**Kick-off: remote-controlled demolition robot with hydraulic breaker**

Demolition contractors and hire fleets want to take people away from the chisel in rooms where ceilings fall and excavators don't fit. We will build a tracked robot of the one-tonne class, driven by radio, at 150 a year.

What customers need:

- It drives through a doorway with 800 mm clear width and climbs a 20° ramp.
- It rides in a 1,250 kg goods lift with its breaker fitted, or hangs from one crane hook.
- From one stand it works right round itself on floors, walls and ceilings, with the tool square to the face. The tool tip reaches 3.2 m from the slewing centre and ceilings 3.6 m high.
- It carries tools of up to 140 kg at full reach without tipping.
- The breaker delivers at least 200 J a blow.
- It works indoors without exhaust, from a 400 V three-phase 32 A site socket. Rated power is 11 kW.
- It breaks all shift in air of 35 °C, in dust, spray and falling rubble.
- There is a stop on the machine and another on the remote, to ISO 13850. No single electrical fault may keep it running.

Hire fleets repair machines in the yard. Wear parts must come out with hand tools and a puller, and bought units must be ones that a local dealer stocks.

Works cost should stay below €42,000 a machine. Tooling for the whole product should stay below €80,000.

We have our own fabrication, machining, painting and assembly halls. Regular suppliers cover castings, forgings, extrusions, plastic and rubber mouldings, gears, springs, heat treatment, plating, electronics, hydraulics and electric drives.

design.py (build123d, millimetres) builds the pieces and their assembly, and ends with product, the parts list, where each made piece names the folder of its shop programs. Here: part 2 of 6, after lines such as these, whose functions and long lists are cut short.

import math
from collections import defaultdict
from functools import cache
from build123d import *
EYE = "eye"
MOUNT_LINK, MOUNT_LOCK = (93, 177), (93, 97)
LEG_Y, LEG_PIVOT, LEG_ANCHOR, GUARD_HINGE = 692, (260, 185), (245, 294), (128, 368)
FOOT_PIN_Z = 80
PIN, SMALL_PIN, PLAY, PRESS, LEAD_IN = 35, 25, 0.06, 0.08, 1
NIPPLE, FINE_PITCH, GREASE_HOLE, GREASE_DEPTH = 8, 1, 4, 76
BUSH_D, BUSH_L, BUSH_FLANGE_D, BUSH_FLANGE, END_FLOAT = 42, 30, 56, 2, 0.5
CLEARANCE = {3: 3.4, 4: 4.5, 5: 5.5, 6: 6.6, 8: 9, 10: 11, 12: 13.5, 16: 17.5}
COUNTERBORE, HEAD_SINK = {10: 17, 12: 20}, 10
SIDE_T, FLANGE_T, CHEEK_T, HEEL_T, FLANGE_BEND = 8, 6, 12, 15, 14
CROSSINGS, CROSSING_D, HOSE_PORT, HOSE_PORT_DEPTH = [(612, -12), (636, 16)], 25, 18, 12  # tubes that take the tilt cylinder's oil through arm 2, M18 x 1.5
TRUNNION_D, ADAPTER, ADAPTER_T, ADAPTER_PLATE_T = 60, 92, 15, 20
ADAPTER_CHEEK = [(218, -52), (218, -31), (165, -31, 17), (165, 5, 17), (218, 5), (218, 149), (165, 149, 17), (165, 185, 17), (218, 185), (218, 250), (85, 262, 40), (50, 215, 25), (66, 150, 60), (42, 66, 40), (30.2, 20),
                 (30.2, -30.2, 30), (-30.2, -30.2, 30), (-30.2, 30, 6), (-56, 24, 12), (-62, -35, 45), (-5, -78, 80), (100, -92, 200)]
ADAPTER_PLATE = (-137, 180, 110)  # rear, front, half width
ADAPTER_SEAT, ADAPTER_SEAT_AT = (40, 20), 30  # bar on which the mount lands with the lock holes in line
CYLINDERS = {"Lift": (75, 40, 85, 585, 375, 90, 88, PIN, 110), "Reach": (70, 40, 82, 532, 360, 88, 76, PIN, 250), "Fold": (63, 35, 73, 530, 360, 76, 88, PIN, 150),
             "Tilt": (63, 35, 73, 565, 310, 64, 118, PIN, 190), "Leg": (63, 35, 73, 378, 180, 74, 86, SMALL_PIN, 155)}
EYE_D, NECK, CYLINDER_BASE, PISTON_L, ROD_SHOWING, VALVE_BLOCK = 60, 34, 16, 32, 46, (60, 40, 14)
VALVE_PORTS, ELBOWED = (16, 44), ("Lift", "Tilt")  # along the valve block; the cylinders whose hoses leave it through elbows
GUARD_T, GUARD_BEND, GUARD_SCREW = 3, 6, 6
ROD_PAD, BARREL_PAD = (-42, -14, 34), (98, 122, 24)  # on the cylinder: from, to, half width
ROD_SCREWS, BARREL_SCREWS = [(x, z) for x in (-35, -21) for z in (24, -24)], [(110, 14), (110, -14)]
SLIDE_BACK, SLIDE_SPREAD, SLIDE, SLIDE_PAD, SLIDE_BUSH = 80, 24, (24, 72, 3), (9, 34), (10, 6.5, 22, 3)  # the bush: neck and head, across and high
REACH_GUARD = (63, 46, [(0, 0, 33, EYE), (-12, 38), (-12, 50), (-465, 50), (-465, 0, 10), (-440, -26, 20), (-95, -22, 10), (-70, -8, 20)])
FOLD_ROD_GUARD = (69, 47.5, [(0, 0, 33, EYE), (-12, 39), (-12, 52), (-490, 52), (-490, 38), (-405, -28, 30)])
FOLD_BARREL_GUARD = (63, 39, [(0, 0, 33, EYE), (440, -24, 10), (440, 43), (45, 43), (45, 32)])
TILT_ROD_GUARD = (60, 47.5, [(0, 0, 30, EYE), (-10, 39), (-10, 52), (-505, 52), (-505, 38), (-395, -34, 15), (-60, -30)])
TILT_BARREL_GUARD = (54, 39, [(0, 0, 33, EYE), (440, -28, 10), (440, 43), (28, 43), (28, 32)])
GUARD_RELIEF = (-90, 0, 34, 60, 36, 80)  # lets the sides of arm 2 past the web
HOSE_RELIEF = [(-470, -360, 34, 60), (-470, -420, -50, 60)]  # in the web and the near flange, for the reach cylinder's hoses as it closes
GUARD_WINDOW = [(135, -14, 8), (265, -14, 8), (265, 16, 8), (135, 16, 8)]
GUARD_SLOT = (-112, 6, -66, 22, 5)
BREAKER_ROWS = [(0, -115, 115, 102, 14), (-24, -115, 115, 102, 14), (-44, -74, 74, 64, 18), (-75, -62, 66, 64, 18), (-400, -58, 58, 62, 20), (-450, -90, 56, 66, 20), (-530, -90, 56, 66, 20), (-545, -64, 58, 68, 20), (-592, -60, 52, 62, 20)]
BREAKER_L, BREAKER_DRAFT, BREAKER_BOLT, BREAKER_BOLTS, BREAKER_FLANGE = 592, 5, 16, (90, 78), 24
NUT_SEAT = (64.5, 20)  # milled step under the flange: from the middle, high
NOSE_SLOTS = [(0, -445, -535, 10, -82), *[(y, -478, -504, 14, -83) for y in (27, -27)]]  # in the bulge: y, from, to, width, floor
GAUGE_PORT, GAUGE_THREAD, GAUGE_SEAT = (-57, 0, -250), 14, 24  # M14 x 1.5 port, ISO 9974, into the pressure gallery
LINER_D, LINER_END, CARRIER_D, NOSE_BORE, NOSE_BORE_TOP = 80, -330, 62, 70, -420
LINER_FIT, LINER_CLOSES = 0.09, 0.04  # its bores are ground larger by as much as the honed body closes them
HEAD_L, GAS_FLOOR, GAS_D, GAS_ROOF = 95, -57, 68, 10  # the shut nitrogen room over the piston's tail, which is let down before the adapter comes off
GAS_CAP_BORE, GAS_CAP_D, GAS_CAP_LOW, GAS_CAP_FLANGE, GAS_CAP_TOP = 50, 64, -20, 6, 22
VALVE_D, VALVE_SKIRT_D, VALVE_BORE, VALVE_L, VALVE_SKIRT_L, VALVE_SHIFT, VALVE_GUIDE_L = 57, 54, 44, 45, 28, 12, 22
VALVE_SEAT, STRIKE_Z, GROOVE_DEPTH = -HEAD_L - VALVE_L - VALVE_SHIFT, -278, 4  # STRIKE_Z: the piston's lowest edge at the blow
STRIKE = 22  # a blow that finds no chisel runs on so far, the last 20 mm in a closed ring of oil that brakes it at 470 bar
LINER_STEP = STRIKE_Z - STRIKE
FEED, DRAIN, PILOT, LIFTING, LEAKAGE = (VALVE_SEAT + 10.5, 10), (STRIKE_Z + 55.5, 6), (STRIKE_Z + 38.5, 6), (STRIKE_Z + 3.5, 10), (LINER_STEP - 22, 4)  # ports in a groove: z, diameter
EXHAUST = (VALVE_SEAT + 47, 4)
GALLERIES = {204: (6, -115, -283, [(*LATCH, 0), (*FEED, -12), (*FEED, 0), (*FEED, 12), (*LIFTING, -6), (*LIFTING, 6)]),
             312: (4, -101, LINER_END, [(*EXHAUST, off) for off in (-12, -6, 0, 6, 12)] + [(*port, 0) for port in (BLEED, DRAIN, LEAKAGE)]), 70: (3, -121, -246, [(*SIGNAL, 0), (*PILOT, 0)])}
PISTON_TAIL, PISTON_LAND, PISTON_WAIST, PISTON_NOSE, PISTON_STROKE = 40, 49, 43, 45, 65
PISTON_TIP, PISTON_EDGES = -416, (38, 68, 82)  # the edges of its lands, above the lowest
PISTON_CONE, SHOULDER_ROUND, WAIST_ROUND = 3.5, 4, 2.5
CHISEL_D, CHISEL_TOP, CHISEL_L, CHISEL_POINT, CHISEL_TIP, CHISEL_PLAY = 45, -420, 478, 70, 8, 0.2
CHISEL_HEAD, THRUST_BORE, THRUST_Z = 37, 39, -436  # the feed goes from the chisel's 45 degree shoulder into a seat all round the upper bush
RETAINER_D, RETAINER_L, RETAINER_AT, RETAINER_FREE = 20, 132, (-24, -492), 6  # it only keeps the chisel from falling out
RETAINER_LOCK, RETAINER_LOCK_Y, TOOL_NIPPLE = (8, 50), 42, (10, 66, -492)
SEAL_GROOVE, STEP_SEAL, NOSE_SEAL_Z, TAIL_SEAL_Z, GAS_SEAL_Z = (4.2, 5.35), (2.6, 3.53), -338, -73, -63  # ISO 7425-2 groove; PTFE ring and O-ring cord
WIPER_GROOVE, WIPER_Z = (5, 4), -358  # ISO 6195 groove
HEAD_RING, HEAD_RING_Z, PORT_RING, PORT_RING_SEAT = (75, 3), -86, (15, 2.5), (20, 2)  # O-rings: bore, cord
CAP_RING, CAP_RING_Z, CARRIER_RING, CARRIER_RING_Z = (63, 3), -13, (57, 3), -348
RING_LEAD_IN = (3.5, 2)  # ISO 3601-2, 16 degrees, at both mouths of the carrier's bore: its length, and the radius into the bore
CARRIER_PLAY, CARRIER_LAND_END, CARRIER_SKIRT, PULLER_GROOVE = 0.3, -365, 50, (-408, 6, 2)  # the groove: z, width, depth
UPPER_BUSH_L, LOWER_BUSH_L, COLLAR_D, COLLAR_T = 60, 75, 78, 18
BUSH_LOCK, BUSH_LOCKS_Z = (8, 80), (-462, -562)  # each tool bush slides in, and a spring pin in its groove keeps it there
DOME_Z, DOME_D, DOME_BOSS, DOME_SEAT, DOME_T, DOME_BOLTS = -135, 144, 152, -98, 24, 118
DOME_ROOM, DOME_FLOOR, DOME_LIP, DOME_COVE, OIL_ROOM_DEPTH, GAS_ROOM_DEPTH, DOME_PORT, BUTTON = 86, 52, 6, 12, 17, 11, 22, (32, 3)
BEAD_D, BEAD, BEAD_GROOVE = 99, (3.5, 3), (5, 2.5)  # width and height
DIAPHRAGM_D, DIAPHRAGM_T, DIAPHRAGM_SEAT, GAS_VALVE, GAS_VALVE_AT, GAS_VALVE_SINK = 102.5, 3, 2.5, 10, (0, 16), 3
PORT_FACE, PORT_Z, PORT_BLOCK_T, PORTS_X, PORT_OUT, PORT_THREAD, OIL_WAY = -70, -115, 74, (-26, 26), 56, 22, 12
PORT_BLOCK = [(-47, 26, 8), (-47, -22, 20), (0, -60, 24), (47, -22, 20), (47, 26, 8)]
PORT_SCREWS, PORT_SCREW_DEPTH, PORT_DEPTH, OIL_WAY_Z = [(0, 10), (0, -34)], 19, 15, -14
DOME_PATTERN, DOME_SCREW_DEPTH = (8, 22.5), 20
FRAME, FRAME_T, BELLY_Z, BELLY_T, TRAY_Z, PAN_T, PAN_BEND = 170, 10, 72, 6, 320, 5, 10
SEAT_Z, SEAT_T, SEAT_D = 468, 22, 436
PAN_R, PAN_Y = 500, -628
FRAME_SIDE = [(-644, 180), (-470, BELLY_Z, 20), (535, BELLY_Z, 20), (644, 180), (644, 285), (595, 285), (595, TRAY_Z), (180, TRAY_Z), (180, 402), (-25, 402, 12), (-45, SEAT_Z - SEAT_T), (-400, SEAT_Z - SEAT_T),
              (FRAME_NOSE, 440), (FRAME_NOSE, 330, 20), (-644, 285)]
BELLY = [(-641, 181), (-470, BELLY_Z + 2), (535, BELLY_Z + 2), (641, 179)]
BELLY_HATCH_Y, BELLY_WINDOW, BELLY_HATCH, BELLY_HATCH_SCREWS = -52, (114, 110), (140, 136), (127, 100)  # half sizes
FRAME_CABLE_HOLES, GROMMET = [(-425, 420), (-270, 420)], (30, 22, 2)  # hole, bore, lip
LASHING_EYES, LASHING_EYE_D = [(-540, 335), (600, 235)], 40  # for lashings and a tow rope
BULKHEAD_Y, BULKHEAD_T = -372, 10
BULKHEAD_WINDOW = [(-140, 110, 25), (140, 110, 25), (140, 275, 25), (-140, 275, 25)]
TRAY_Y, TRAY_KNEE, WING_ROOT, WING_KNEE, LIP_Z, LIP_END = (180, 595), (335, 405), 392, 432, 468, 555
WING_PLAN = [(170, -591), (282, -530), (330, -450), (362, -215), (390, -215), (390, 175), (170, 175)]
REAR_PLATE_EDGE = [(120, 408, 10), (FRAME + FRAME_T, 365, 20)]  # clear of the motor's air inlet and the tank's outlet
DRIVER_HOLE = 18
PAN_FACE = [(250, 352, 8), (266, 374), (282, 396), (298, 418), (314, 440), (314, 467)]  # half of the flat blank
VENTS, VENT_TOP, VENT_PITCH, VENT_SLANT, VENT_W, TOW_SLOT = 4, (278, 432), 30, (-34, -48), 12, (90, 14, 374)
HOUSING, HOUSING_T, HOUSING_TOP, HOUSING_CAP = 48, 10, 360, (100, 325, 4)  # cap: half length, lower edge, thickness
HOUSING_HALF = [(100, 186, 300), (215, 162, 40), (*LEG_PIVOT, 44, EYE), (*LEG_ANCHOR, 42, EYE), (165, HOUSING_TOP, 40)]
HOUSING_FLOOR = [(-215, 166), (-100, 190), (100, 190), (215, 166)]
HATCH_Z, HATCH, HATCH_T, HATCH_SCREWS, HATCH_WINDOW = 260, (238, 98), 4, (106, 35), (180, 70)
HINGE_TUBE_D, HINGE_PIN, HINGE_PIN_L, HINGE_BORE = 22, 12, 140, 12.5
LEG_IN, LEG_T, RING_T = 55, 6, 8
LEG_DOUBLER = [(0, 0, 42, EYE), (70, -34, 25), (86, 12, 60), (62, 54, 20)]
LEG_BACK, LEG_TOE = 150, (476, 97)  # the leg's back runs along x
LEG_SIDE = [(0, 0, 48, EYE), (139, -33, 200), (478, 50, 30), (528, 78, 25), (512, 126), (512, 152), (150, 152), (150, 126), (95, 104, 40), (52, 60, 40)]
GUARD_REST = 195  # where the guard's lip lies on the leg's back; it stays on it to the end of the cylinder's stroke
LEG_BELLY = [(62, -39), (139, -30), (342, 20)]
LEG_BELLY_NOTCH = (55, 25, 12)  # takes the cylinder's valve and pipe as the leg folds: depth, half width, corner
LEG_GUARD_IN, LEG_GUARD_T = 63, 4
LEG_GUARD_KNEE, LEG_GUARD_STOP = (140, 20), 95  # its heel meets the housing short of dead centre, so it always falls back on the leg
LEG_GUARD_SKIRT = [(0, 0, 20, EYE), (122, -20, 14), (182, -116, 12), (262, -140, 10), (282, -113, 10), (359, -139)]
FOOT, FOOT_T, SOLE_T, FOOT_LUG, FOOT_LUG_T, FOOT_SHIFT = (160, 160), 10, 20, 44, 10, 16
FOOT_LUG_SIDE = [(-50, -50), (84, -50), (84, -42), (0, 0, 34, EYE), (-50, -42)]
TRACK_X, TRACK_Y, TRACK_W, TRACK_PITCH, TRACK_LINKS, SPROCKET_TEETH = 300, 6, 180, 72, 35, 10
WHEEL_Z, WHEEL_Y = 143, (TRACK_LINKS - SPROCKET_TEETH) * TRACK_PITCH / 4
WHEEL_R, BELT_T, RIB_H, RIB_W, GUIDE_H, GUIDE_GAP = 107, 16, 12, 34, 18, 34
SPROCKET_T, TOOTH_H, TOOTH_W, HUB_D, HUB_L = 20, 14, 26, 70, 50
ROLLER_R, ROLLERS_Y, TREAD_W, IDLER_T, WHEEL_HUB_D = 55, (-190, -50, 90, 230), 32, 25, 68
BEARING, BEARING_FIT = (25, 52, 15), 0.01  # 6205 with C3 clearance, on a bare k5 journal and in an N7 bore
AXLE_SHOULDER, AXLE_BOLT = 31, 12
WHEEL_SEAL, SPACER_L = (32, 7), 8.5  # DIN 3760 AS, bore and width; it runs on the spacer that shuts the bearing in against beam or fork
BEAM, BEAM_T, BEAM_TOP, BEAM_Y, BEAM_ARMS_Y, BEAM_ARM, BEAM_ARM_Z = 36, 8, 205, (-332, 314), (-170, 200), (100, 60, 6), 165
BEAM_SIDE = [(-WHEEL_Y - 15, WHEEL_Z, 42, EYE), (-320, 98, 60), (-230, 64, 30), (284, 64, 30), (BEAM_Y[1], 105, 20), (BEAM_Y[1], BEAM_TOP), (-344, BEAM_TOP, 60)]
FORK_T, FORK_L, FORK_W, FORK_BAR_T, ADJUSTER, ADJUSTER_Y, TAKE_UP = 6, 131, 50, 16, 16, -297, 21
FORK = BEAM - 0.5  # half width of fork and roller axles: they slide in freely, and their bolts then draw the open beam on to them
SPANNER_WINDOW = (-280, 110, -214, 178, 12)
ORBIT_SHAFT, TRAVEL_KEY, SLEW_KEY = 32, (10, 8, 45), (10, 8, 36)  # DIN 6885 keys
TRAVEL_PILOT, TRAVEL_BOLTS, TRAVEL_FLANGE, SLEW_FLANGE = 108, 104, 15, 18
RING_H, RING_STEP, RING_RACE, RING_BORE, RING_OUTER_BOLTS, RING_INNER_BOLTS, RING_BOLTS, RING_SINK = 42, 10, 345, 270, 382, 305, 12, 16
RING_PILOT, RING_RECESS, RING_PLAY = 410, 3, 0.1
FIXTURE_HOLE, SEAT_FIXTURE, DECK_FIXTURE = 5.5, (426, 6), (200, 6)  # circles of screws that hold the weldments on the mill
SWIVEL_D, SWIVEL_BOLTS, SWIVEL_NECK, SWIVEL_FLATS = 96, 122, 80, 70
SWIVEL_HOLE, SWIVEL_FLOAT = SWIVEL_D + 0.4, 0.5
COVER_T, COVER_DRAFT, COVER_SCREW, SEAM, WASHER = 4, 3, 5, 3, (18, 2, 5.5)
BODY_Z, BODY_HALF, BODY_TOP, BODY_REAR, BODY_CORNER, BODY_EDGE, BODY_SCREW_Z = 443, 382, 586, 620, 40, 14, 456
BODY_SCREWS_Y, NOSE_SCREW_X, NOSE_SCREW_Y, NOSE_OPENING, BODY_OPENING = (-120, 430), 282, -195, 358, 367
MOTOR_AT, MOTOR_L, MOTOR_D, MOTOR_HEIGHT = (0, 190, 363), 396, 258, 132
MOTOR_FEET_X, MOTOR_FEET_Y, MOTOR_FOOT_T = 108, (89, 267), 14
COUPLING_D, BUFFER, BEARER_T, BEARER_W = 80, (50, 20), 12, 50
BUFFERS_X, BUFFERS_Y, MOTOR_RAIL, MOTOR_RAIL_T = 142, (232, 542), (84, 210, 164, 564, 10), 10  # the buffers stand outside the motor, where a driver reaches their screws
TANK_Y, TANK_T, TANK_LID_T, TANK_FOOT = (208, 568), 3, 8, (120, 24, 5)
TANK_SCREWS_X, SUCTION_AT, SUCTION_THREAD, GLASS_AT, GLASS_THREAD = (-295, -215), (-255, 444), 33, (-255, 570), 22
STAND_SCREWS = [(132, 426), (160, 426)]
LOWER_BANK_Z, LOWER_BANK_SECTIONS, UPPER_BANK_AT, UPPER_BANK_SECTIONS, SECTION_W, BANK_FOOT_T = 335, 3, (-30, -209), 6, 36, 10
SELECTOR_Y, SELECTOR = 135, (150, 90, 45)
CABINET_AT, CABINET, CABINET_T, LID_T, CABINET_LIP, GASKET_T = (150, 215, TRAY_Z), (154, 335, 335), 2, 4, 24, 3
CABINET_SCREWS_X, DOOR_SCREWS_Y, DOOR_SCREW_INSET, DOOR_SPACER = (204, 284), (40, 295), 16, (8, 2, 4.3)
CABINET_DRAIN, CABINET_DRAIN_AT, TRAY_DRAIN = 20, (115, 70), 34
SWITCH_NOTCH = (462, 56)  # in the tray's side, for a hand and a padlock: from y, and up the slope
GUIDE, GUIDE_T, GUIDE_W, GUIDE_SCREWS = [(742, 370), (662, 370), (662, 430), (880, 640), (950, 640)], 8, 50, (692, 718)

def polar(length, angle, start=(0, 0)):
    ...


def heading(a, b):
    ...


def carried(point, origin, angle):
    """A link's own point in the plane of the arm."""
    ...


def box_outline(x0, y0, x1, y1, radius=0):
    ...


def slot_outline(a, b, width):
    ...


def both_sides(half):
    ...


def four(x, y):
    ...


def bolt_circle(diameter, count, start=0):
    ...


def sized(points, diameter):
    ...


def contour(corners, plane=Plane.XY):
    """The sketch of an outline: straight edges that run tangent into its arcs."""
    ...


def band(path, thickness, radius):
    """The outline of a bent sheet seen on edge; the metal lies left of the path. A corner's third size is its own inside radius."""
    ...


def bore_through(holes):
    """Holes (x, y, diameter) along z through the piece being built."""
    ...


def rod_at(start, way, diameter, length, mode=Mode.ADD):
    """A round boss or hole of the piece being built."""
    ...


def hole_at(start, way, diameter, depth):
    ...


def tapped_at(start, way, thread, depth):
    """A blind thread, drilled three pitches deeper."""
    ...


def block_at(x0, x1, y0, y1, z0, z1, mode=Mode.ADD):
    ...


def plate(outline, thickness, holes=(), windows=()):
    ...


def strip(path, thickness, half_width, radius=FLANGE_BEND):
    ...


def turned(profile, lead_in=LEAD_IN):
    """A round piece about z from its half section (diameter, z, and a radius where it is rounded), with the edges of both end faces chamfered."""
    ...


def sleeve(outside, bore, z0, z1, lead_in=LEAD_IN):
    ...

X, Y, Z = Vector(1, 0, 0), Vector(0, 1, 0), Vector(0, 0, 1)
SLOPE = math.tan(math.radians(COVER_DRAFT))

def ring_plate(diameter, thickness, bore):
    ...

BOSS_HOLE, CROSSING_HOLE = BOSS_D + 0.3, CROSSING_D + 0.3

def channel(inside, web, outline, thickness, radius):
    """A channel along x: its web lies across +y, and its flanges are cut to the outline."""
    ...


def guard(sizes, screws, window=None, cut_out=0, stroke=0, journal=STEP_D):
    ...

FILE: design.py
def make_reach_rod_guard():
    with BuildPart() as piece:
        add(guard(REACH_GUARD, ROD_SCREWS, box_outline(*GUARD_SLOT), stroke=CYLINDERS["Reach"][4]))
        for relief in HOSE_RELIEF:
            block_at(*relief, *sorted(-z for z in GUARD_RELIEF[4:]), Mode.SUBTRACT)
        for side in (1, -1):
            block_at(*GUARD_RELIEF[:4], *sorted(side * z for z in GUARD_RELIEF[4:]), Mode.SUBTRACT)
    return piece.part


def make_fold_rod_guard():
    return guard(FOLD_ROD_GUARD, ROD_SCREWS, cut_out=1, stroke=CYLINDERS["Fold"][4])


def make_fold_barrel_guard():
    return guard(FOLD_BARREL_GUARD, BARREL_SCREWS, GUARD_WINDOW)


def make_tilt_rod_guard():
    """It lies inside the rocker, so its eyes ride on the pin's shank."""
    return guard(TILT_ROD_GUARD, ROD_SCREWS, cut_out=-1, stroke=CYLINDERS["Tilt"][4], journal=PIN)


def make_tilt_barrel_guard():
    return guard(TILT_BARREL_GUARD, BARREL_SCREWS, GUARD_WINDOW)


ROD_GUARDS = {"Reach": REACH_GUARD, "Fold": FOLD_ROD_GUARD, "Tilt": TILT_ROD_GUARD}
BARREL_GUARDS = {"Fold": FOLD_BARREL_GUARD, "Tilt": TILT_BARREL_GUARD}
VALVE_CLOCK = {"Lift": 0, "Reach": 208, "Fold": 0, "Tilt": 180, "Leg": 90}


def make_guard_slide():
    long, wide, thick = SLIDE
    return plate(sized(four(long / 2, wide / 2), 4), thick, sized(bolt_circle(2 * SLIDE_SPREAD, 2, 90), SLIDE_BUSH[0] + 0.2))


def make_slide_bush():
    (neck, high, head, thick), bore = SLIDE_BUSH, CLEARANCE[GUARD_SCREW]
    return turned([(bore, 0), (neck, 0), (neck, high), (head, high), (head, high + thick - LEAD_IN), (head - 2 * LEAD_IN, high + thick), (bore, high + thick)], 0)


def slide_seat(kind):
    return CYLINDERS[kind][3] - SLIDE_BACK, ROD_GUARDS[kind][1] - SLIDE[2] - 0.1


def barrel_threads(kind):
    """Its tapped holes: size, mouth, way and depth."""
    tube, valve, clock = CYLINDERS[kind][2], CYLINDERS[kind][-1], VALVE_CLOCK[kind] + 90
    holes = [(GUARD_SCREW, (x, BARREL_GUARDS[kind][1], z), -Y, 9) for x, z in BARREL_SCREWS if kind in BARREL_GUARDS]
    holes += [(GUARD_SCREW, (*slide_seat(kind), side * SLIDE_SPREAD), -Y, 13) for side in (1, -1) if kind in ROD_GUARDS]
    return holes + [(HOSE_PORT, (valve + along, *polar(tube / 2 + VALVE_BLOCK[2], clock)), Vector(0, *polar(-1, clock)), HOSE_PORT_DEPTH + 1) for along in VALVE_PORTS if kind in ELBOWED]


def rod_threads(kind):
    return [(GUARD_SCREW, (x, ROD_GUARDS[kind][1], z), -Y, 12) for x, z in ROD_SCREWS if kind in ROD_GUARDS]


def guard_pad(start, end, half, high):
    block_at(start, end, 0, high, -half, half)


def make_barrel(kind):
    """A welded cylinder along x, with its load-holding valve and the pipe to the rod side."""
    bore, rod, tube, closed, stroke, foot, _, foot_pin, valve = CYLINDERS[kind]
    front, (long, wide, high) = closed - ROD_SHOWING, VALVE_BLOCK
    with BuildPart() as plumbing:
        block_at(valve, valve + long, -wide / 2, wide / 2, tube / 4, tube / 2 + high)
        rod_at((valve + long, 0, tube / 2 + high / 2 + 1), X, 10, front - valve - long - 40)
        block_at(front - 50, front - 26, -11, 11, tube / 4, tube / 2 + high)
    with BuildPart() as barrel:
        rod_at((NECK, 0, 0), X, tube, front - NECK)
        chamfer(barrel.edges().filter_by(GeomType.CIRCLE), 2)
        add(plumbing.part, rotation=(VALVE_CLOCK[kind], 0, 0))
        Cylinder((EYE_D - PIN + foot_pin) / 2, foot)
        block_at(0, NECK, -20, 20, -24, 24)
        if kind in BARREL_GUARDS:
            guard_pad(*BARREL_PAD, BARREL_GUARDS[kind][1])
        if kind in ROD_GUARDS:
            x, high = slide_seat(kind)
            guard_pad(x - SLIDE_PAD[0], x + SLIDE_PAD[0], SLIDE_PAD[1], high)
        for size, mouth, way, depth in barrel_threads(kind):
            hole_at(mouth, way, size, depth)
        hole_at((NECK + CYLINDER_BASE, 0, 0), X, bore, PISTON_L + stroke)
        hole_at((front, 0, 0), -X, rod + 0.1, stroke)
        bore_through([(0, 0, foot_pin)])
    return barrel.part


def make_rod(kind):
    bore, rod, _, closed, _, _, width, _, _ = CYLINDERS[kind]
    tail = NECK + CYLINDER_BASE - closed
    with BuildPart() as piece:
        rod_at((tail, 0, 0), X, bore - 0.1, PISTON_L)
        rod_at((tail, 0, 0), X, rod, -tail - 20)
        Cylinder(EYE_D / 2, width)
        if kind in ROD_GUARDS:
            guard_pad(*ROD_PAD, ROD_GUARDS[kind][1])
        for size, mouth, way, depth in rod_threads(kind):
            hole_at(mouth, way, size, depth)
        bore_through([(0, 0, PIN)])
    return piece.part


# ---------------------------------------------------------------- Breaker

def make_adapter_cheek():
    return plate(ADAPTER_CHEEK, ADAPTER_T, [(*MOUNT_LOCK, SMALL_PIN)])


def make_adapter_seat():
    wide, thick = ADAPTER_SEAT
    return strip([(0, 0), (wide, 0)], thick, ADAPTER)


GAS_CAP_HOLE = GAS_CAP_D + 0.6


def make_adapter_plate():
    rear, front, half = ADAPTER_PLATE
    return plate(box_outline(rear, -half, front, half, 8), ADAPTER_PLATE_T, [(0, 0, GAS_CAP_HOLE), *sized(four(*BREAKER_BOLTS), CLEARANCE[BREAKER_BOLT])])


def breaker_section(z, rear, front, half, corner):
    """An octagon that stands out a little at the parting plane, for draft."""
    side = [(front - BREAKER_DRAFT, half - corner), (front - corner, half), (rear + corner, half), (rear + BREAKER_DRAFT, half - corner)]
    return contour([(front, 0), *[(*p, 10) for p in side], (rear, 0), *[(x, -y, 10) for x, y in reversed(side)]], Plane.XY.offset(z))


def breaker_casting(stock=0):
    """The outside of the body, with that much stock on the faces that are machined."""
    above, last = BREAKER_ROWS[-2:]
    nose = [size + (size - before) * stock / (above[0] - last[0]) for before, size in zip(above, last)]
    rows = [(stock, *BREAKER_ROWS[0][1:]), *BREAKER_ROWS[1:-1], nose]
    with BuildPart() as casting:
        loft([breaker_section(*row) for row in rows], ruled=True)
        with Locations(Plane((DOME_SEAT - stock, 0, DOME_Z), z_dir=X)):
            Cone(DOME_BOSS / 2 + stock * 18 / (-DOME_SEAT - 20), DOME_D / 2 - 14, stock - DOME_SEAT - 20, align=(Align.CENTER, Align.CENTER, Align.MIN))
        pad = Plane((0, PORT_FACE + 16, PORT_Z), x_dir=X, z_dir=-Y)
        extrude(contour(box_outline(-42, -52, 42, 26, 14), pad), 16 + stock, taper=5)
    return casting.part


def oil_ways():
    """Mouth and direction of the drillings from the port face to the bore."""
    return [((x, PORT_FACE, PORT_Z + OIL_WAY_Z), Y) for x in PORTS_X]


def dish(depth, rim=0):
    """The wall of one of the accumulator's rooms as (radius, z), from the axis out over the rounded lip."""
    return [(0, depth), (DOME_FLOOR / 2, depth, DOME_COVE), (DOME_ROOM / 2, rim, DOME_LIP), (DIAPHRAGM_D / 2, rim)]


def across(path):
    return [(2 * radius, *rest) for radius, *rest in path]


DOME = Pos(DOME_SEAT, 0, DOME_Z) * Rot(0, -90, 0)


def breaker_bore():
    """The seats of the tool bushes, the seal carrier and the liner."""
    (long, radius), mouth = RING_LEAD_IN, CARRIER_D + 2 * LEAD_IN
    nose = [(NOSE_BORE + 2 * LEAD_IN, -BREAKER_L), (NOSE_BORE, LEAD_IN - BREAKER_L), (NOSE_BORE, NOSE_BORE_TOP)]
    carrier = [(mouth, NOSE_BORE_TOP), (CARRIER_D, NOSE_BORE_TOP + long, radius), (CARRIER_D, LINER_END - long, radius), (mouth, LINER_END)]
    liner = [(LINER_D, LINER_END), (LINER_D, -LEAD_IN), (LINER_D + 2 * LEAD_IN, 0)]
    return turned([(0, -BREAKER_L), *nose, *carrier, *liner, (0, 0)], 0)


def make_breaker_body():
    wide, deep = BEAD_GROOVE
    rooms = [turned([*across(dish(-OIL_ROOM_DEPTH)), (DIAPHRAGM_D, 1), (0, 1)], 0), sleeve(BEAD_D + wide, BEAD_D - wide, -deep, 0, 0)]
    with BuildPart() as body:
        add(breaker_casting())
        add(breaker_bore(), mode=Mode.SUBTRACT)
        for x, y in four(*BREAKER_BOLTS):
            hole_at((x, y, 0), -Z, CLEARANCE[BREAKER_BOLT], BREAKER_FLANGE)
        for side in (1, -1):
            block_at(-DOME_D, DOME_D, *sorted((side * NUT_SEAT[0], side * DOME_D)), -BREAKER_FLANGE - NUT_SEAT[1], -BREAKER_FLANGE, Mode.SUBTRACT)
        with Locations(DOME):
            add(rooms, mode=Mode.SUBTRACT)
        hole_at((DOME_SEAT, 0, DOME_Z), X, BUTTON[0] + 1, OIL_ROOM_DEPTH + BUTTON[1])
        hole_at((DOME_SEAT, 0, DOME_Z), X, DOME_PORT, -DOME_SEAT)
        for y, z in bolt_circle(DOME_BOLTS, *DOME_PATTERN):
            tapped_at((DOME_SEAT, y, DOME_Z + z), X, 10, DOME_SCREW_DEPTH)
        for start, way in oil_ways():
            hole_at(start, way, OIL_WAY, -PORT_FACE)
        for x, z in PORT_SCREWS:
            tapped_at((x, PORT_FACE, PORT_Z + z), Y, 12, PORT_SCREW_DEPTH)
        hole_at((RETAINER_AT[0], 2 * PORT_FACE, RETAINER_AT[1]), Y, RETAINER_D, -4 * PORT_FACE)
        hole_at((DOME_SEAT, RETAINER_LOCK_Y, RETAINER_AT[1]), X, RETAINER_LOCK[0], -2 * DOME_SEAT)
        for z in BUSH_LOCKS_Z:
            hole_at((DOME_SEAT, NOSE_BORE / 2, z), X, BUSH_LOCK[0], -2 * DOME_SEAT)
        for y, top, end, width, floor in NOSE_SLOTS:
            extrude(contour(slot_outline((y, top), (y, end), width), Plane.YZ.offset(floor)), 20, dir=-X, mode=Mode.SUBTRACT)
        hole_at(GAUGE_PORT, -X, GAUGE_SEAT, 10)
        hole_at(GAUGE_PORT, X, GAUGE_THREAD, -GAUGE_PORT[0])
        hole_at(TOOL_NIPPLE, -Y, NIPPLE, 8)
        hole_at(TOOL_NIPPLE, -Y, NIPPLE - FINE_PITCH, TOOL_NIPPLE[1])
    return body.part


def groove(diameter, z, wide, deep=GROOVE_DEPTH):
    """The corners of a groove in a half section that runs downward; an outside groove has a negative depth."""
    return [(diameter, z + wide / 2), (diameter + 2 * deep, z + wide / 2), (diameter + 2 * deep, z - wide / 2), (diameter, z - wide / 2)]


def ring_groove(outside, z, ring):
    """The groove for an O-ring in a half section that runs upward."""
    root, cord = ring
    return groove(outside, z, cord + 1, (root - outside) / 2)[::-1]


def make_back_head():
    """Its guide lies under both seals, in the oil."""
    outside = LINER_D - PLAY
    seals = [corner for z in (GAS_SEAL_Z, TAIL_SEAL_Z) for corner in groove(PISTON_TAIL, z, *SEAL_GROOVE)]
    room = [(GAS_D, -GAS_CAP_FLANGE), (GAS_D, GAS_FLOOR), (PISTON_TAIL, GAS_FLOOR)]
    return turned([(PISTON_TAIL, -HEAD_L), (outside, -HEAD_L), *ring_groove(outside, HEAD_RING_Z, HEAD_RING), (outside, -GAS_CAP_FLANGE), *room, *seals])


def gas_cap_blank():
    spigot, flange = GAS_D - PLAY, LINER_D - 0.5
    outside = [(spigot, GAS_CAP_LOW), *ring_groove(spigot, CAP_RING_Z, CAP_RING), (spigot, -GAS_CAP_FLANGE), (flange, -GAS_CAP_FLANGE), (flange, 0), (GAS_CAP_D, 0), (GAS_CAP_D, GAS_CAP_TOP)]
    return turned([(0, GAS_ROOF), (GAS_CAP_BORE, GAS_ROOF), (GAS_CAP_BORE, GAS_CAP_LOW), *outside, (0, GAS_CAP_TOP)])


def make_gas_cap():
    """The adapter plate holds it down by its flange, and is centred on its neck."""
    with BuildPart() as piece:
        add(gas_cap_blank())
        bore_through([(0, 0, GAS_VALVE)])
    return piece.part


def make_seal_carrier():
    """Stands on the upper tool bush; with the bushes out, a puller draws it through the nose with its seal and wiper."""
    outside, bore, top = CARRIER_D - PLAY, PISTON_NOSE + CARRIER_PLAY, LINER_END - 0.2
    seats = [corner for z, (wide, deep) in ((NOSE_SEAL_Z, SEAL_GROOVE), (WIPER_Z, WIPER_GROOVE)) for corner in groove(bore, z, wide, deep - CARRIER_PLAY / 2)]
    skirt = [(bore, CARRIER_LAND_END), (CARRIER_SKIRT, CARRIER_LAND_END), *groove(CARRIER_SKIRT, *PULLER_GROOVE), (CARRIER_SKIRT, NOSE_BORE_TOP)]
    return turned([(outside, NOSE_BORE_TOP), *ring_groove(outside, CARRIER_RING_Z, CARRIER_RING), (outside, top), (bore, top), *seats, *skirt])


LINER_BORES = [bore + LINER_CLOSES for bore in (VALVE_D, VALVE_SKIRT_D, PISTON_LAND, PISTON_NOSE)]

def make_liner():
    """Shrunk into the body, which closes its flats to oil galleries; a setting pin through the accumulator's port clocks it as it warms."""
    outside, step = LINER_D + LINER_FIT, VALVE_SEAT + VALVE_GUIDE_L
    head, skirt, land, nose = LINER_BORES
    ported = lambda bore, z, port: groove(bore, z, port + 1)
    valve = [(head, -HEAD_L), *groove(head, EXHAUST[0], EXHAUST[1] + 1, GROOVE_DEPTH - 1), (head, step), (skirt, step), *ported(skirt, *FEED), (skirt, VALVE_SEAT)]
    lands = [(land, VALVE_SEAT), *ported(land, *DRAIN), *ported(land, *PILOT), *ported(land, *LIFTING), (land, LINER_STEP)]
    floor = [((land + nose) / 2, LINER_STEP - PISTON_CONE / 2), (nose, LINER_STEP - 1.5 * PISTON_CONE)]
    guide = [*ported(nose, *LEAKAGE), (nose, LINER_END)]
    with BuildPart() as liner:
        add(turned([(outside, LINER_END), (outside, -HEAD_L), *valve, *lands, *floor, *guide]))
        for angle, (depth, top, end, ports) in GALLERIES.items():
            with Locations(Rot(0, 0, angle)):
                block_at(LINER_D / 2 - depth, LINER_D, -LINER_D, LINER_D, end, top, Mode.SUBTRACT)
                for z, diameter, off in ports:
                    hole_at((0, off, z), X, diameter, LINER_D)
    return liner.part


def make_control_valve():
    """Its top is hollowed to a narrow rim, so that the oil gets at it when it lies on the head."""
    step, top, skirt, head, edge = VALVE_SEAT + VALVE_SKIRT_L, VALVE_SEAT + VALVE_L, VALVE_SKIRT_D - PLAY, VALVE_D - PLAY, LEAD_IN / 2
    outside = [(skirt - 2 * edge, VALVE_SEAT), (skirt, VALVE_SEAT + edge), (skirt, step), (head, step), (head, top - edge), (head - 2 * edge, top)]
    return turned([(VALVE_BORE, VALVE_SEAT), *outside, (VALVE_SKIRT_D, top), (VALVE_BORE, top - 2)], 0)


def piston_profile(stock=0, waist=True):
    """Every shoulder is rounded, for the stress wave of the blow."""
    top, (low, high, last) = GAS_ROOF - PISTON_STROKE, [LINER_STEP + edge for edge in PISTON_EDGES]
    nose, land, tail = (size - PLAY + 2 * stock for size in (PISTON_NOSE, PISTON_LAND, PISTON_TAIL))
    cove, edge = [(land, low), (PISTON_WAIST, low, WAIST_ROUND), (PISTON_WAIST, high, WAIST_ROUND), (land, high)], 2 * LEAD_IN + stock
    lands = [(nose, LINER_STEP - PISTON_CONE, SHOULDER_ROUND), (land, LINER_STEP), *cove * waist, (land, last), (tail, last, SHOULDER_ROUND)]
    return [(0, PISTON_TIP), (nose - 2 * edge, PISTON_TIP), (nose, PISTON_TIP + edge), *lands, (tail, top - edge), (tail - 2 * edge, top), (0, top)]


def make_piston():
    return turned(piston_profile(), 0)


TOOL_BUSH_D = NOSE_BORE - PLAY


def lock_groove(z):
    return groove(TOOL_BUSH_D, z, BUSH_LOCK[0] + 0.4, -BUSH_LOCK[0] / 2 - 0.1)[::-1]


def make_upper_tool_bush():
    bore, low = CHISEL_D + CHISEL_PLAY, NOSE_BORE_TOP - UPPER_BUSH_L
    seat = [(size, THRUST_Z + (CHISEL_D - size) / 2) for size in (THRUST_BORE, bore)]
    return turned([(bore, low), (TOOL_BUSH_D, low), *lock_groove(BUSH_LOCKS_Z[0]), (TOOL_BUSH_D, NOSE_BORE_TOP), (THRUST_BORE, NOSE_BORE_TOP), *seat])


def make_lower_tool_bush():
    bore, low, top = CHISEL_D + CHISEL_PLAY, -BREAKER_L - COLLAR_T, LOWER_BUSH_L - BREAKER_L
    return turned([(bore, low), (COLLAR_D, low), (COLLAR_D, -BREAKER_L), (TOOL_BUSH_D, -BREAKER_L), *lock_groove(BUSH_LOCKS_Z[1]), (TOOL_BUSH_D, top), (bore, top)])


CHISEL_TRAVEL = PISTON_TIP + STRIKE - CHISEL_TOP
CHISEL_NOTCH = [(RETAINER_AT[0] + CHISEL_PLAY, RETAINER_AT[1] - down) for down in (0, CHISEL_TRAVEL + RETAINER_FREE)]  # the centres of its round ends


def make_chisel():
    tip, shoulder = CHISEL_TOP - CHISEL_L, THRUST_Z - CHISEL_TRAVEL
    head = [(CHISEL_D, shoulder), (CHISEL_HEAD, shoulder + (CHISEL_D - CHISEL_HEAD) / 2, 3), (CHISEL_HEAD, CHISEL_TOP - 2), (CHISEL_HEAD - 4, CHISEL_TOP)]
    with BuildPart() as chisel:
        add(turned([(0, tip), (CHISEL_TIP, tip), (CHISEL_D, tip + CHISEL_POINT), *head, (0, CHISEL_TOP)], 0))
        extrude(contour(slot_outline(*CHISEL_NOTCH, RETAINER_D), Plane.XZ), CHISEL_D, both=True, mode=Mode.SUBTRACT)
    return chisel.part


def make_retainer():
    shank, half = RETAINER_D - PLAY, RETAINER_L / 2
    with BuildPart() as retainer:
        add(turned([(0, -half), (shank, -half), (shank, half), (0, half)]))
        hole_at((-RETAINER_D, 0, -RETAINER_LOCK_Y), X, RETAINER_LOCK[0], 2 * RETAINER_D)
    return retainer.part


def disc(diameter, thickness):
    with BuildPart() as piece:
        rod_at((0, 0, 0), Z, diameter, thickness)
    return piece.part


def diaphragm_faces():
    """Its oil side and its gas side, each from the axis to the rim."""
    *oil, (rim, _) = dish(-OIL_ROOM_DEPTH)
    wide, high = BEAD
    bead = [(rim - wide, 0, 0.5), (rim - wide, -high, 1.5), (rim, -high, 1.5), (rim, DIAPHRAGM_T)]
    return across([*oil, *bead]), across([(0, DIAPHRAGM_T - OIL_ROOM_DEPTH), *shifted(dish(-OIL_ROOM_DEPTH), DIAPHRAGM_T)[1:-1]])


def make_diaphragm():
    """Moulded to the oil room's dish: it lies there unstretched when the breaker stops, and rolls toward the cover in work."""
    oil, gas = diaphragm_faces()
    return turned([*oil, *reversed(gas)], 0)


def make_diaphragm_button():
    """Shuts the oil port when the gas has emptied the accumulator."""
    return disc(*BUTTON)


def make_accumulator_cover():
    seat, edge = BEAD_D + BEAD_GROOVE[0], 2 * LEAD_IN
    inside = [*across(dish(GAS_ROOM_DEPTH, DIAPHRAGM_SEAT)[:-1]), (seat, DIAPHRAGM_SEAT), (seat, 0)]
    with BuildPart() as cover:
        add(turned([*inside, (DOME_D - 2 * edge, 0), (DOME_D, edge), (DOME_D, DOME_T - edge), (DOME_D - 2 * edge, DOME_T), (0, DOME_T)], 0))
        with Locations([(x, y, DOME_T) for x, y in bolt_circle(DOME_BOLTS, *DOME_PATTERN)]):
            CounterBoreHole(CLEARANCE[10] / 2, COUNTERBORE[10] / 2, HEAD_SINK)
        with Locations((*GAS_VALVE_AT, DOME_T)):
            CounterBoreHole(GAS_VALVE / 2, COUNTERBORE[10] / 2, GAS_VALVE_SINK)
    return cover.part


def make_port_block():
    with BuildPart() as block:
        extrude(contour(PORT_BLOCK), PORT_BLOCK_T, dir=Z)
        for x, y in PORT_SCREWS:
            with Locations((x, y, PORT_BLOCK_T)):
                CounterBoreHole(CLEARANCE[12] / 2, COUNTERBORE[12] / 2, HEAD_SINK)
        for x in PORTS_X:
            hole_at((x, OIL_WAY_Z, 0), Z, *PORT_RING_SEAT)
            hole_at((x, OIL_WAY_Z, 0), Z, OIL_WAY, PORT_OUT + OIL_WAY / 2)
            hole_at((x, PORT_BLOCK[0][1], PORT_OUT), -Y, OIL_WAY - 2, PORT_BLOCK[0][1] - OIL_WAY_Z)
            hole_at((x, PORT_BLOCK[0][1], PORT_OUT), -Y, PORT_THREAD - 1.5, PORT_DEPTH + 4)
            hole_at((x, PORT_BLOCK[0][1], PORT_OUT), -Y, PORT_THREAD, PORT_DEPTH)  # M22 x 1.5 port, ISO 9974
    return block.part


# ---------------------------------------------------------------- Lower frame

def make_frame_side():
    motor = [(TRACK_Y + WHEEL_Y + y, WHEEL_Z + z, 10) for y, z in four(TRAVEL_BOLTS / 2, TRAVEL_BOLTS / 2)]
    return plate(FRAME_SIDE, FRAME_T, [(TRACK_Y + WHEEL_Y, WHEEL_Z, TRAVEL_PILOT + 0.4), *motor, *sized(FRAME_CABLE_HOLES, GROMMET[0]), *sized(LASHING_EYES, LASHING_EYE_D)])


SELECTOR_SCREWS = [(side * (SELECTOR[0] / 2 - 10), 0) for side in (1, -1)]
BELLY_TOP = BELLY[1][1] + BELLY_T


def make_belly():
    floor = Plane((BELLY_HATCH_Y, BELLY_TOP, 0), x_dir=X, z_dir=-Y)
    with BuildPart() as belly:
        add(strip(BELLY, BELLY_T, FRAME))
        extrude(contour(sized(four(*BELLY_WINDOW), 15), floor), BELLY_T, dir=-Y, mode=Mode.SUBTRACT)
        for y, x in [(SELECTOR_Y, x) for x, _ in SELECTOR_SCREWS] + [(BELLY_HATCH_Y + y, x) for y, x in four(*BELLY_HATCH_SCREWS)]:
            hole_at((y, BELLY_TOP, x), -Y, 6, BELLY_T)
    return belly.part


def make_belly_hatch():
    return plate(sized(four(*BELLY_HATCH), 20), HATCH_T, sized(four(*BELLY_HATCH_SCREWS), CLEARANCE[6]))


def make_bulkhead():
    screws = [(x, LOWER_BANK_Z + z, 8) for x, z in bank_screws(LOWER_BANK_SECTIONS)]
    return plate(box_outline(-FRAME, BELLY_TOP, FRAME, SEAT_Z - SEAT_T), BULKHEAD_T, screws, [BULKHEAD_WINDOW])


RING_SCREWS, DECK_SCREWS, SWIVEL_SCREWS = bolt_circle(RING_OUTER_BOLTS, RING_BOLTS, 15), bolt_circle(RING_INNER_BOLTS, RING_BOLTS), bolt_circle(SWIVEL_BOLTS, 4, 45)


def make_ring_seat():
    """Its recess, milled after welding, carries and centres the outer ring."""
    top, pilot = SEAT_T + RING_RECESS, RING_PILOT + RING_PLAY
    with BuildPart() as seat:
        add(turned([(SWIVEL_HOLE, 0), (SEAT_D, 0), (SEAT_D, top), (pilot + 2 * LEAD_IN, top), (pilot, top - LEAD_IN), (pilot, SEAT_T), (SWIVEL_HOLE, SEAT_T)], 0))
        bore_through(sized(RING_SCREWS, 12) + sized(SWIVEL_SCREWS, 8) + sized(bolt_circle(*SEAT_FIXTURE), FIXTURE_HOLE))
    return seat.part


MOTOR_SOLE = MOTOR_AT[2] - MOTOR_HEIGHT
BEARER_TOP = MOTOR_SOLE - MOTOR_RAIL_T - BUFFER[1]
MOTOR_FEET, BUFFERS = [(MOTOR_FEET_X, MOTOR_AT[1] + back) for back in MOTOR_FEET_Y], [(BUFFERS_X, y) for y in BUFFERS_Y]


def make_motor_bearer():
    return plate(four(FRAME, BEARER_W / 2), BEARER_T, sized(bolt_circle(2 * BUFFERS_X, 2), 10))


def make_motor_rail():
    return plate(box_outline(*MOTOR_RAIL), MOTOR_RAIL_T, sized(MOTOR_FEET + BUFFERS, CLEARANCE[10]))


def lip_at(z):
    """The outside of the lip that the covers are screwed to."""
    return BODY_HALF - COVER_T - 0.25 - (z - BODY_Z) * SLOPE, z


TRAY_PATH = [(FRAME + FRAME_T, TRAY_Z - PAN_T), (TRAY_KNEE[0], TRAY_Z - PAN_T), lip_at(TRAY_KNEE[1]), lip_at(LIP_Z)]
WING_PATH = [(FRAME + FRAME_T + 1, WING_ROOT), lip_at(WING_KNEE), lip_at(LIP_Z)]
WING_FLOOR = Plane(Pos(WING_PATH[0][0], 0, WING_ROOT) * Rot(0, -heading(*WING_PATH[:2]), 0))
TANK_SCREWS = [(x, y) for x in TANK_SCREWS_X for y in (TANK_Y[0] - 13, TANK_Y[1] + 13)]
CABINET_ENDS = (CABINET_AT[1], CABINET_AT[1] + CABINET[1])
CABINET_SCREWS = [(x, y) for x in CABINET_SCREWS_X for y in (CABINET_ENDS[0] - 13, CABINET_ENDS[1] + 13)]


def tap_lip(places):
    for place in places:
        hole_at(place.origin, -place.z_dir, COVER_SCREW, COVER_T + 2 * PAN_T)


def tray(side, screws):
    with BuildPart() as piece:
        extrude(contour(band(TRAY_PATH, PAN_T, PAN_BEND), Plane.XZ.offset(-TRAY_Y[0])), TRAY_Y[1] - TRAY_Y[0], dir=Y)
        block_at(0, 2 * BODY_HALF, LIP_END, BODY_REAR, BODY_Z - 2, BODY_TOP, Mode.SUBTRACT)
        tap_lip([flank_screw(1, BODY_SCREWS_Y[1])])
        if side < 0:
            mirror(about=Plane.YZ, mode=Mode.REPLACE)
        bore_through(sized(screws, CLEARANCE[8]))
    return piece.part


def make_cabinet_tray():
    """Two holes in its side let a driver through to the lower screws of the cabinet's door, and a notch lays the main switch open."""
    slope = heading(*TRAY_PATH[1:3])
    x, z = polar((TRAY_Z + DOOR_SCREW_INSET - 1 - TRAY_PATH[1][1]) / math.sin(math.radians(slope)), slope, TRAY_PATH[1])
    inward = polar(1, slope + 90)
    with BuildPart() as piece:
        add(tray(1, CABINET_SCREWS))
        for y in DOOR_SCREWS_Y:
            hole_at((x, CABINET_AT[1] + y, z), (inward[0], 0, inward[1]), DRIVER_HOLE, PAN_T)
        bore_through([(CABINET_AT[0] + CABINET_DRAIN_AT[0], CABINET_AT[1] + CABINET_DRAIN_AT[1], TRAY_DRAIN)])
        with Locations(Pos(TRAY_PATH[1][0], 0, TRAY_PATH[1][1]) * Rot(0, -slope, 0)):
            block_at(SWITCH_NOTCH[1], BODY_HALF, SWITCH_NOTCH[0], LIP_END, -PAN_T, BODY_HALF, Mode.SUBTRACT)
    return piece.part


def make_tank_tray():
    return tray(-1, TANK_SCREWS)


def wing(side):
    with BuildPart() as piece:
        extrude(contour(band(WING_PATH, PAN_T, PAN_BEND), Plane.XZ), BODY_REAR, both=True)
        extrude(contour([((x - WING_PATH[0][0]) * (1.2 if x > BODY_HALF else 1), y) for x, y in WING_PLAN], WING_FLOOR), BODY_HALF, both=True, mode=Mode.INTERSECT)
        tap_lip([flank_screw(1, y) for y in (NOSE_SCREW_Y, BODY_SCREWS_Y[0])])
        if side < 0:
            mirror(about=Plane.YZ, mode=Mode.REPLACE)
    return piece.part


def make_left_wing():
    return wing(1)


def make_right_wing():
    return wing(-1)


def make_tray_end():
    return plate([*TRAY_PATH[:3], lip_at(WING_KNEE + PAN_T), (TRAY_PATH[0][0], WING_ROOT + PAN_T)], PAN_T)


def make_rear_plate():
    top = BODY_Z - 2
    return plate([*TRAY_PATH[:3], lip_at(top), (REAR_PLATE_EDGE[0][0], top), *REAR_PLATE_EDGE], PAN_T, sized(STAND_SCREWS, CLEARANCE[6]))


def rolled_cut(outline):
    """What an outline of the flat blank takes from the rolled pan."""
    faces = [contour([(math.tan(x / (PAN_R - PAN_T / 2)) * depth, *rest) for x, *rest in outline], Plane.XZ.offset(depth - PAN_Y - PAN_R)) for depth in (PAN_R - 150, PAN_R + 5)]
    with BuildPart() as cut:
        loft(faces, ruled=True)
    return cut.part


def pan_vents():
    slots = []
    for k in range(VENTS):
        x, z = VENT_TOP[0] - k * VENT_PITCH, VENT_TOP[1]
        low, wide = (x + VENT_SLANT[0], z + VENT_SLANT[1]), VENT_W * 0.6
        slots.append([(low[0] - wide, low[1]), (low[0] + wide, low[1]), (x + wide, z), (x - wide, z)])
    long, high, z = TOW_SLOT
    return [*slots, *[[(-x, z) for x, z in reversed(slot)] for slot in slots], box_outline(-long / 2, z - high / 2, long / 2, z + high / 2)]


def make_vented_pan():
    with BuildPart() as pan:
        with BuildSketch():
            with Locations((0, PAN_Y + PAN_R)):
                Circle(PAN_R)
                Circle(PAN_R - PAN_T, mode=Mode.SUBTRACT)
        extrude(amount=BODY_TOP)
        add(rolled_cut(both_sides(PAN_FACE)), mode=Mode.INTERSECT)
        for vent in pan_vents():
            add(rolled_cut(vent), mode=Mode.SUBTRACT)
        tap_lip([pan_screw(1), pan_screw(-1)])
    return pan.part


# ---------------------------------------------------------------- Outriggers

HATCH_HOLES = [(x, HATCH_Z + z) for x, z in four(*HATCH_SCREWS)]


def make_housing_plate():
    pivots = both_sides([(*LEG_PIVOT, BOSS_HOLE), (*LEG_ANCHOR, SMALL_PIN), (*GUARD_HINGE, HINGE_TUBE_D + 0.2)])
    window = box_outline(-HATCH_WINDOW[0] / 2, HATCH_Z - HATCH_WINDOW[1] / 2, HATCH_WINDOW[0] / 2, HATCH_Z + HATCH_WINDOW[1] / 2, 20)
    return plate(both_sides(HOUSING_HALF), HOUSING_T, pivots + sized(HATCH_HOLES, 6), [window])


def make_housing_floor():
    return strip(HOUSING_FLOOR, FLANGE_T, HOUSING - HOUSING_T, 60)


def make_housing_cap():
    half, edge, thickness = HOUSING_CAP
    outside, top = HOUSING + thickness, GUIDE[0][1]
    with BuildPart() as piece:
        add(strip([(outside, edge), (outside, top), (-outside, top), (-outside, edge)], thickness, half, top - thickness - HOUSING_TOP))
        for y in GUIDE_SCREWS:
            hole_at((y - LEG_Y, top, 0), -Y, CLEARANCE[8], thickness)
    return piece.part


def make_housing_cover():
    return plate(box_outline(-HATCH[0] / 2, HATCH_Z - HATCH[1] / 2, HATCH[0] / 2, HATCH_Z + HATCH[1] / 2, 16), HATCH_T, sized(HATCH_HOLES, CLEARANCE[6]))


def make_hinge_tube():
    return sleeve(HINGE_TUBE_D, HINGE_PIN, END_FLOAT - LEG_GUARD_IN, LEG_GUARD_IN - END_FLOAT, 0)


def leg_half(side):
    """Side and half the back of a leg; a channel this deep can't be bent in one."""
    with BuildPart() as leg:
        add(channel(LEG_IN, LEG_BACK - LEG_T, LEG_SIDE, LEG_T, FLANGE_BEND))
        bore_through(sized([(0, 0), LEG_TOE], PIN))
        split(bisect_by=Plane.XY, keep=Keep.TOP if side > 0 else Keep.BOTTOM)
    return leg.part


def make_leg_right_half():
    return leg_half(1)


def make_leg_left_half():
    return leg_half(-1)


def make_leg_belly():
    deep, half, corner = LEG_BELLY_NOTCH
    end = Plane(Pos(*LEG_BELLY[-1]) * Rot(0, 0, heading(*LEG_BELLY[-2:])) * Rot(90, 0, 0))
    with BuildPart() as belly:
        add(strip(LEG_BELLY, LEG_T, LEG_IN, 60))
        extrude(contour(sized(four(deep, half), corner), end), 2 * LEG_T, both=True, mode=Mode.SUBTRACT)
    return belly.part


def make_leg_doubler():
    return plate(LEG_DOUBLER, RING_T, [(0, 0, PIN)])


LEG_POSE = math.degrees(math.asin((FOOT_PIN_Z - LEG_PIVOT[1]) / math.hypot(*LEG_TOE))) - heading((0, 0), LEG_TOE)


def guard_tip():
    """The outer corner of the guard's lip, from its hinge."""
    rest = [a - b for a, b in zip(carried((GUARD_REST, LEG_BACK + 0.02), LEG_PIVOT, LEG_POSE), GUARD_HINGE)]
    return polar(LEG_GUARD_T, heading(LEG_GUARD_KNEE, rest) + 91, rest)


def make_leg_guard_top():
    high, stop = LEG_GUARD_KNEE[1], math.radians(LEG_GUARD_STOP)
    heel = (HOUSING_TOP - GUARD_HINGE[1] - high * math.cos(stop)) / math.sin(stop)
    return strip([guard_tip(), LEG_GUARD_KNEE, (heel, high)], LEG_GUARD_T, LEG_GUARD_IN, 20)


def make_leg_guard_side():
    return plate([*LEG_GUARD_SKIRT, guard_tip(), (*LEG_GUARD_KNEE, 20 + LEG_GUARD_T)], LEG_GUARD_T, [(0, 0, HINGE_BORE)])


FOOT_OUTLINE = box_outline(FOOT_SHIFT - FOOT[0] / 2, -FOOT[1] / 2, FOOT_SHIFT + FOOT[0] / 2, FOOT[1] / 2, 14)


def make_foot_plate():
    return plate(FOOT_OUTLINE, FOOT_T)


def make_sole():
    return plate(FOOT_OUTLINE, SOLE_T)


def make_foot_lug():
    return plate(FOOT_LUG_SIDE, FOOT_LUG_T, [(0, 0, PIN)])


# ---------------------------------------------------------------- Running gear

ROLLER_Z = WHEEL_Z - WHEEL_R + ROLLER_R


def track_links():
    """The place of each link: y along the belt, x outward from its inner face."""
    bend, places = SPROCKET_TEETH * TRACK_PITCH / 2, []
    for k in range(TRACK_LINKS):
        half, run = divmod(k * TRACK_PITCH, TRACK_LINKS * TRACK_PITCH / 2)
        places.append(Rot(0, 0, 180 * half) * Pos(WHEEL_Y - max(run - bend, 0), 0) * Rot(0, 0, min(run / bend, 1) * 180 - 90) * Pos(WHEEL_R, 0))
    return places


def make_track():
    loop = lambda radius, offset=0: contour(slot_outline((-WHEEL_Y, 0), (WHEEL_Y, 0), 2 * radius), Plane.XY.offset(offset))
    with BuildPart() as rib:
        extrude(contour([(BELT_T - 3, -RIB_W / 2), (BELT_T + RIB_H, -RIB_W / 3), (BELT_T + RIB_H, RIB_W / 3), (BELT_T - 3, RIB_W / 2)]), TRACK_W / 2 - 4, both=True)
    with BuildPart() as track:
        extrude(loop(WHEEL_R + BELT_T), TRACK_W / 2, both=True)
        extrude(loop(WHEEL_R - GUIDE_H), TRACK_W / 2, both=True, mode=Mode.SUBTRACT)
        extrude(loop(WHEEL_R), GUIDE_GAP / 2, both=True, mode=Mode.SUBTRACT)
        for side in (1, -1):
            extrude(loop(WHEEL_R, side * (GUIDE_GAP / 2 + 12)), TRACK_W, dir=side * Z, mode=Mode.SUBTRACT)
        with Locations(track_links()):
            add(rib.part)
            Box(2 * TOOTH_H + 2, TOOTH_W + 8, SPROCKET_T + 2, mode=Mode.SUBTRACT)  # pockets between the steel inserts
    return track.part


def make_sprocket():
    root = WHEEL_R - 0.05
    with BuildPart() as sprocket:
        with BuildSketch():
            Circle(root)
            with PolarLocations(root - 2, SPROCKET_TEETH, -90):
                add(contour([(0, -TOOTH_W / 2), (TOOTH_H, -TOOTH_W / 4, 3), (TOOTH_H, TOOTH_W / 4, 3), (0, TOOTH_W / 2)]))
            Circle(HUB_D / 2 + 0.15, mode=Mode.SUBTRACT)
        extrude(amount=SPROCKET_T)
    return sprocket.part


KEYWAY_TO = ORBIT_SHAFT / 2 + 3.3


def make_sprocket_hub():
    with BuildPart() as hub:
        add(sleeve(HUB_D, ORBIT_SHAFT, 0, HUB_L))
        block_at(0, KEYWAY_TO, -TRAVEL_KEY[0] / 2, TRAVEL_KEY[0] / 2, 0, HUB_L, Mode.SUBTRACT)
    return hub.part


AXLE_ENDS = {"Roller": FORK, "Idler": FORK - FORK_T}
BEARING_SEATS = {kind: end - SPACER_L - BEARING[2] for kind, end in AXLE_ENDS.items()}
WHEEL_BORE_L = BEARING[2] + WHEEL_SEAL[1]


def wheel(kind, *tread):
    seat, bore = BEARING_SEATS[kind], BEARING[1] - BEARING_FIT
    half = [(BEARING[1] - 6, seat), (bore, seat), (bore, seat + WHEEL_BORE_L), (WHEEL_HUB_D, seat + WHEEL_BORE_L), *tread]
    return turned([*[(d, -z) for d, z in half], *reversed(half)])


def make_idler_hub():
    return wheel("Idler")


def make_idler_disc():
    with BuildPart() as piece:
        add(ring_plate(2 * WHEEL_R - 0.1, IDLER_T, WHEEL_HUB_D + 0.3))
        bore_through(sized(bolt_circle(140, 6), 28))
    return piece.part


def make_roller():
    tread = 2 * ROLLER_R - 0.1
    return wheel("Roller", (WHEEL_HUB_D, TREAD_W / 2), (tread - 3, TREAD_W / 2), (tread, TREAD_W / 2 - 1.5))


def axle(kind):
    half, seat, journal = AXLE_ENDS[kind], BEARING_SEATS[kind], BEARING[0] + BEARING_FIT
    with BuildPart() as piece:
        add(turned([(0, -half), (journal, -half), (journal, -seat), (AXLE_SHOULDER, -seat), (AXLE_SHOULDER, seat), (journal, seat), (journal, half), (0, half)]))
        for side in (1, -1):
            tapped_at((0, 0, side * half), -side * Z, AXLE_BOLT, 20)
    return piece.part


def make_roller_axle():
    return axle("Roller")


def make_idler_axle():
    return axle("Idler")


def make_wheel_spacer():
    return sleeve(WHEEL_SEAL[0], BEARING[0] + 0.1, 0, SPACER_L, LEAD_IN / 2)


def make_wheel_seal():
    (bore, wide), outside = WHEEL_SEAL, BEARING[1]
    lips = [(bore - 0.4, wide - 0.5), (bore + 3, wide - 2.5), (bore - 0.6, 2), (bore + 3, 1), (bore + 6, 1), (bore + 6, wide - 2)]
    return turned([(outside - 4, wide - 2), (outside - 4, 0), (outside, 0), (outside, wide), (bore + 1, wide), *lips], 0)


def beam_side(*windows):
    take_up = slot_outline((-WHEEL_Y - TAKE_UP, WHEEL_Z), (-WHEEL_Y + TAKE_UP, WHEEL_Z), CLEARANCE[AXLE_BOLT])
    return plate(BEAM_SIDE, BEAM_T, [(y, ROLLER_Z, CLEARANCE[AXLE_BOLT]) for y in ROLLERS_Y], [take_up, *windows])


def make_beam_side():
    return beam_side()


def make_beam_outer_side():
    return beam_side(box_outline(*SPANNER_WINDOW))


def make_beam_top():
    return plate(box_outline(-BEAM, BEAM_Y[0], BEAM, BEAM_Y[1]), BEAM_T)


def make_beam_arm():
    wide, high, wall = BEAM_ARM
    with BuildPart() as arm:
        with BuildSketch(Plane.YZ):
            RectangleRounded(wide, high, 2 * wall)
            RectangleRounded(wide - 2 * wall, high - 2 * wall, wall, mode=Mode.SUBTRACT)
        extrude(amount=TRACK_X - BEAM - BEAM_T - FRAME - FRAME_T)
    return arm.part

def make_adjuster_plate():
    return plate(box_outline(-BEAM, -FORK_W / 2, BEAM, BEAM_TOP - BEAM_T - WHEEL_Z), FORK_BAR_T, [(0, 0, ADJUSTER)])


def make_fork_arm():
    return plate([(0, 0, FORK_W / 2, EYE), (FORK_L, -FORK_W / 2), (FORK_L, FORK_W / 2)], FORK_T, [(0, 0, CLEARANCE[AXLE_BOLT])])


def make_fork_bar():
    return plate(box_outline(FORK_T - FORK, -FORK_W / 2, FORK - FORK_T, FORK_W / 2), FORK_BAR_T)


TRAVEL_NOSE = TRACK_X - HUB_L / 2 - FRAME - FRAME_T
TRAVEL_PORTS = (-95, -130)


def make_travel_motor():
    """Orbital wheel motor with a spring brake; z = 0 is the back of its flange."""
    half = TRAVEL_BOLTS / 2
    with BuildPart() as motor:
        add(turned([(0, -158), (92, -158), (92, -75), (TRAVEL_PILOT, -70), (TRAVEL_PILOT, TRAVEL_FLANGE), (96, TRAVEL_FLANGE), (80, TRAVEL_NOSE - 3), (42.1, TRAVEL_NOSE - 3), (42.1, 0), (0, 0)]))
        extrude(contour(box_outline(-half - 13, -half - 13, half + 13, half + 13, 13)), TRAVEL_FLANGE, dir=Z)
        hole_at((0, 0, 0), Z, 42.1, TRAVEL_FLANGE)
        for z in TRAVEL_PORTS:
            rod_at((0, 0, z), -X, 24, 50)
        bore_through(sized(four(half, half), CLEARANCE[10]))
    return motor.part


def keyed_shaft(profile, diameter, key, middle):
    wide, high, long = key
    with BuildPart() as shaft:
        add(turned(profile))
        extrude(contour(slot_outline((0, middle - (long - wide) / 2), (0, middle + (long - wide) / 2), wide), Plane.YZ.offset(key_floor(diameter, key))), high, dir=X, mode=Mode.SUBTRACT)
    return shaft.part


def key_floor(diameter, key):
    return diameter / 2 - key[1] * 0.625
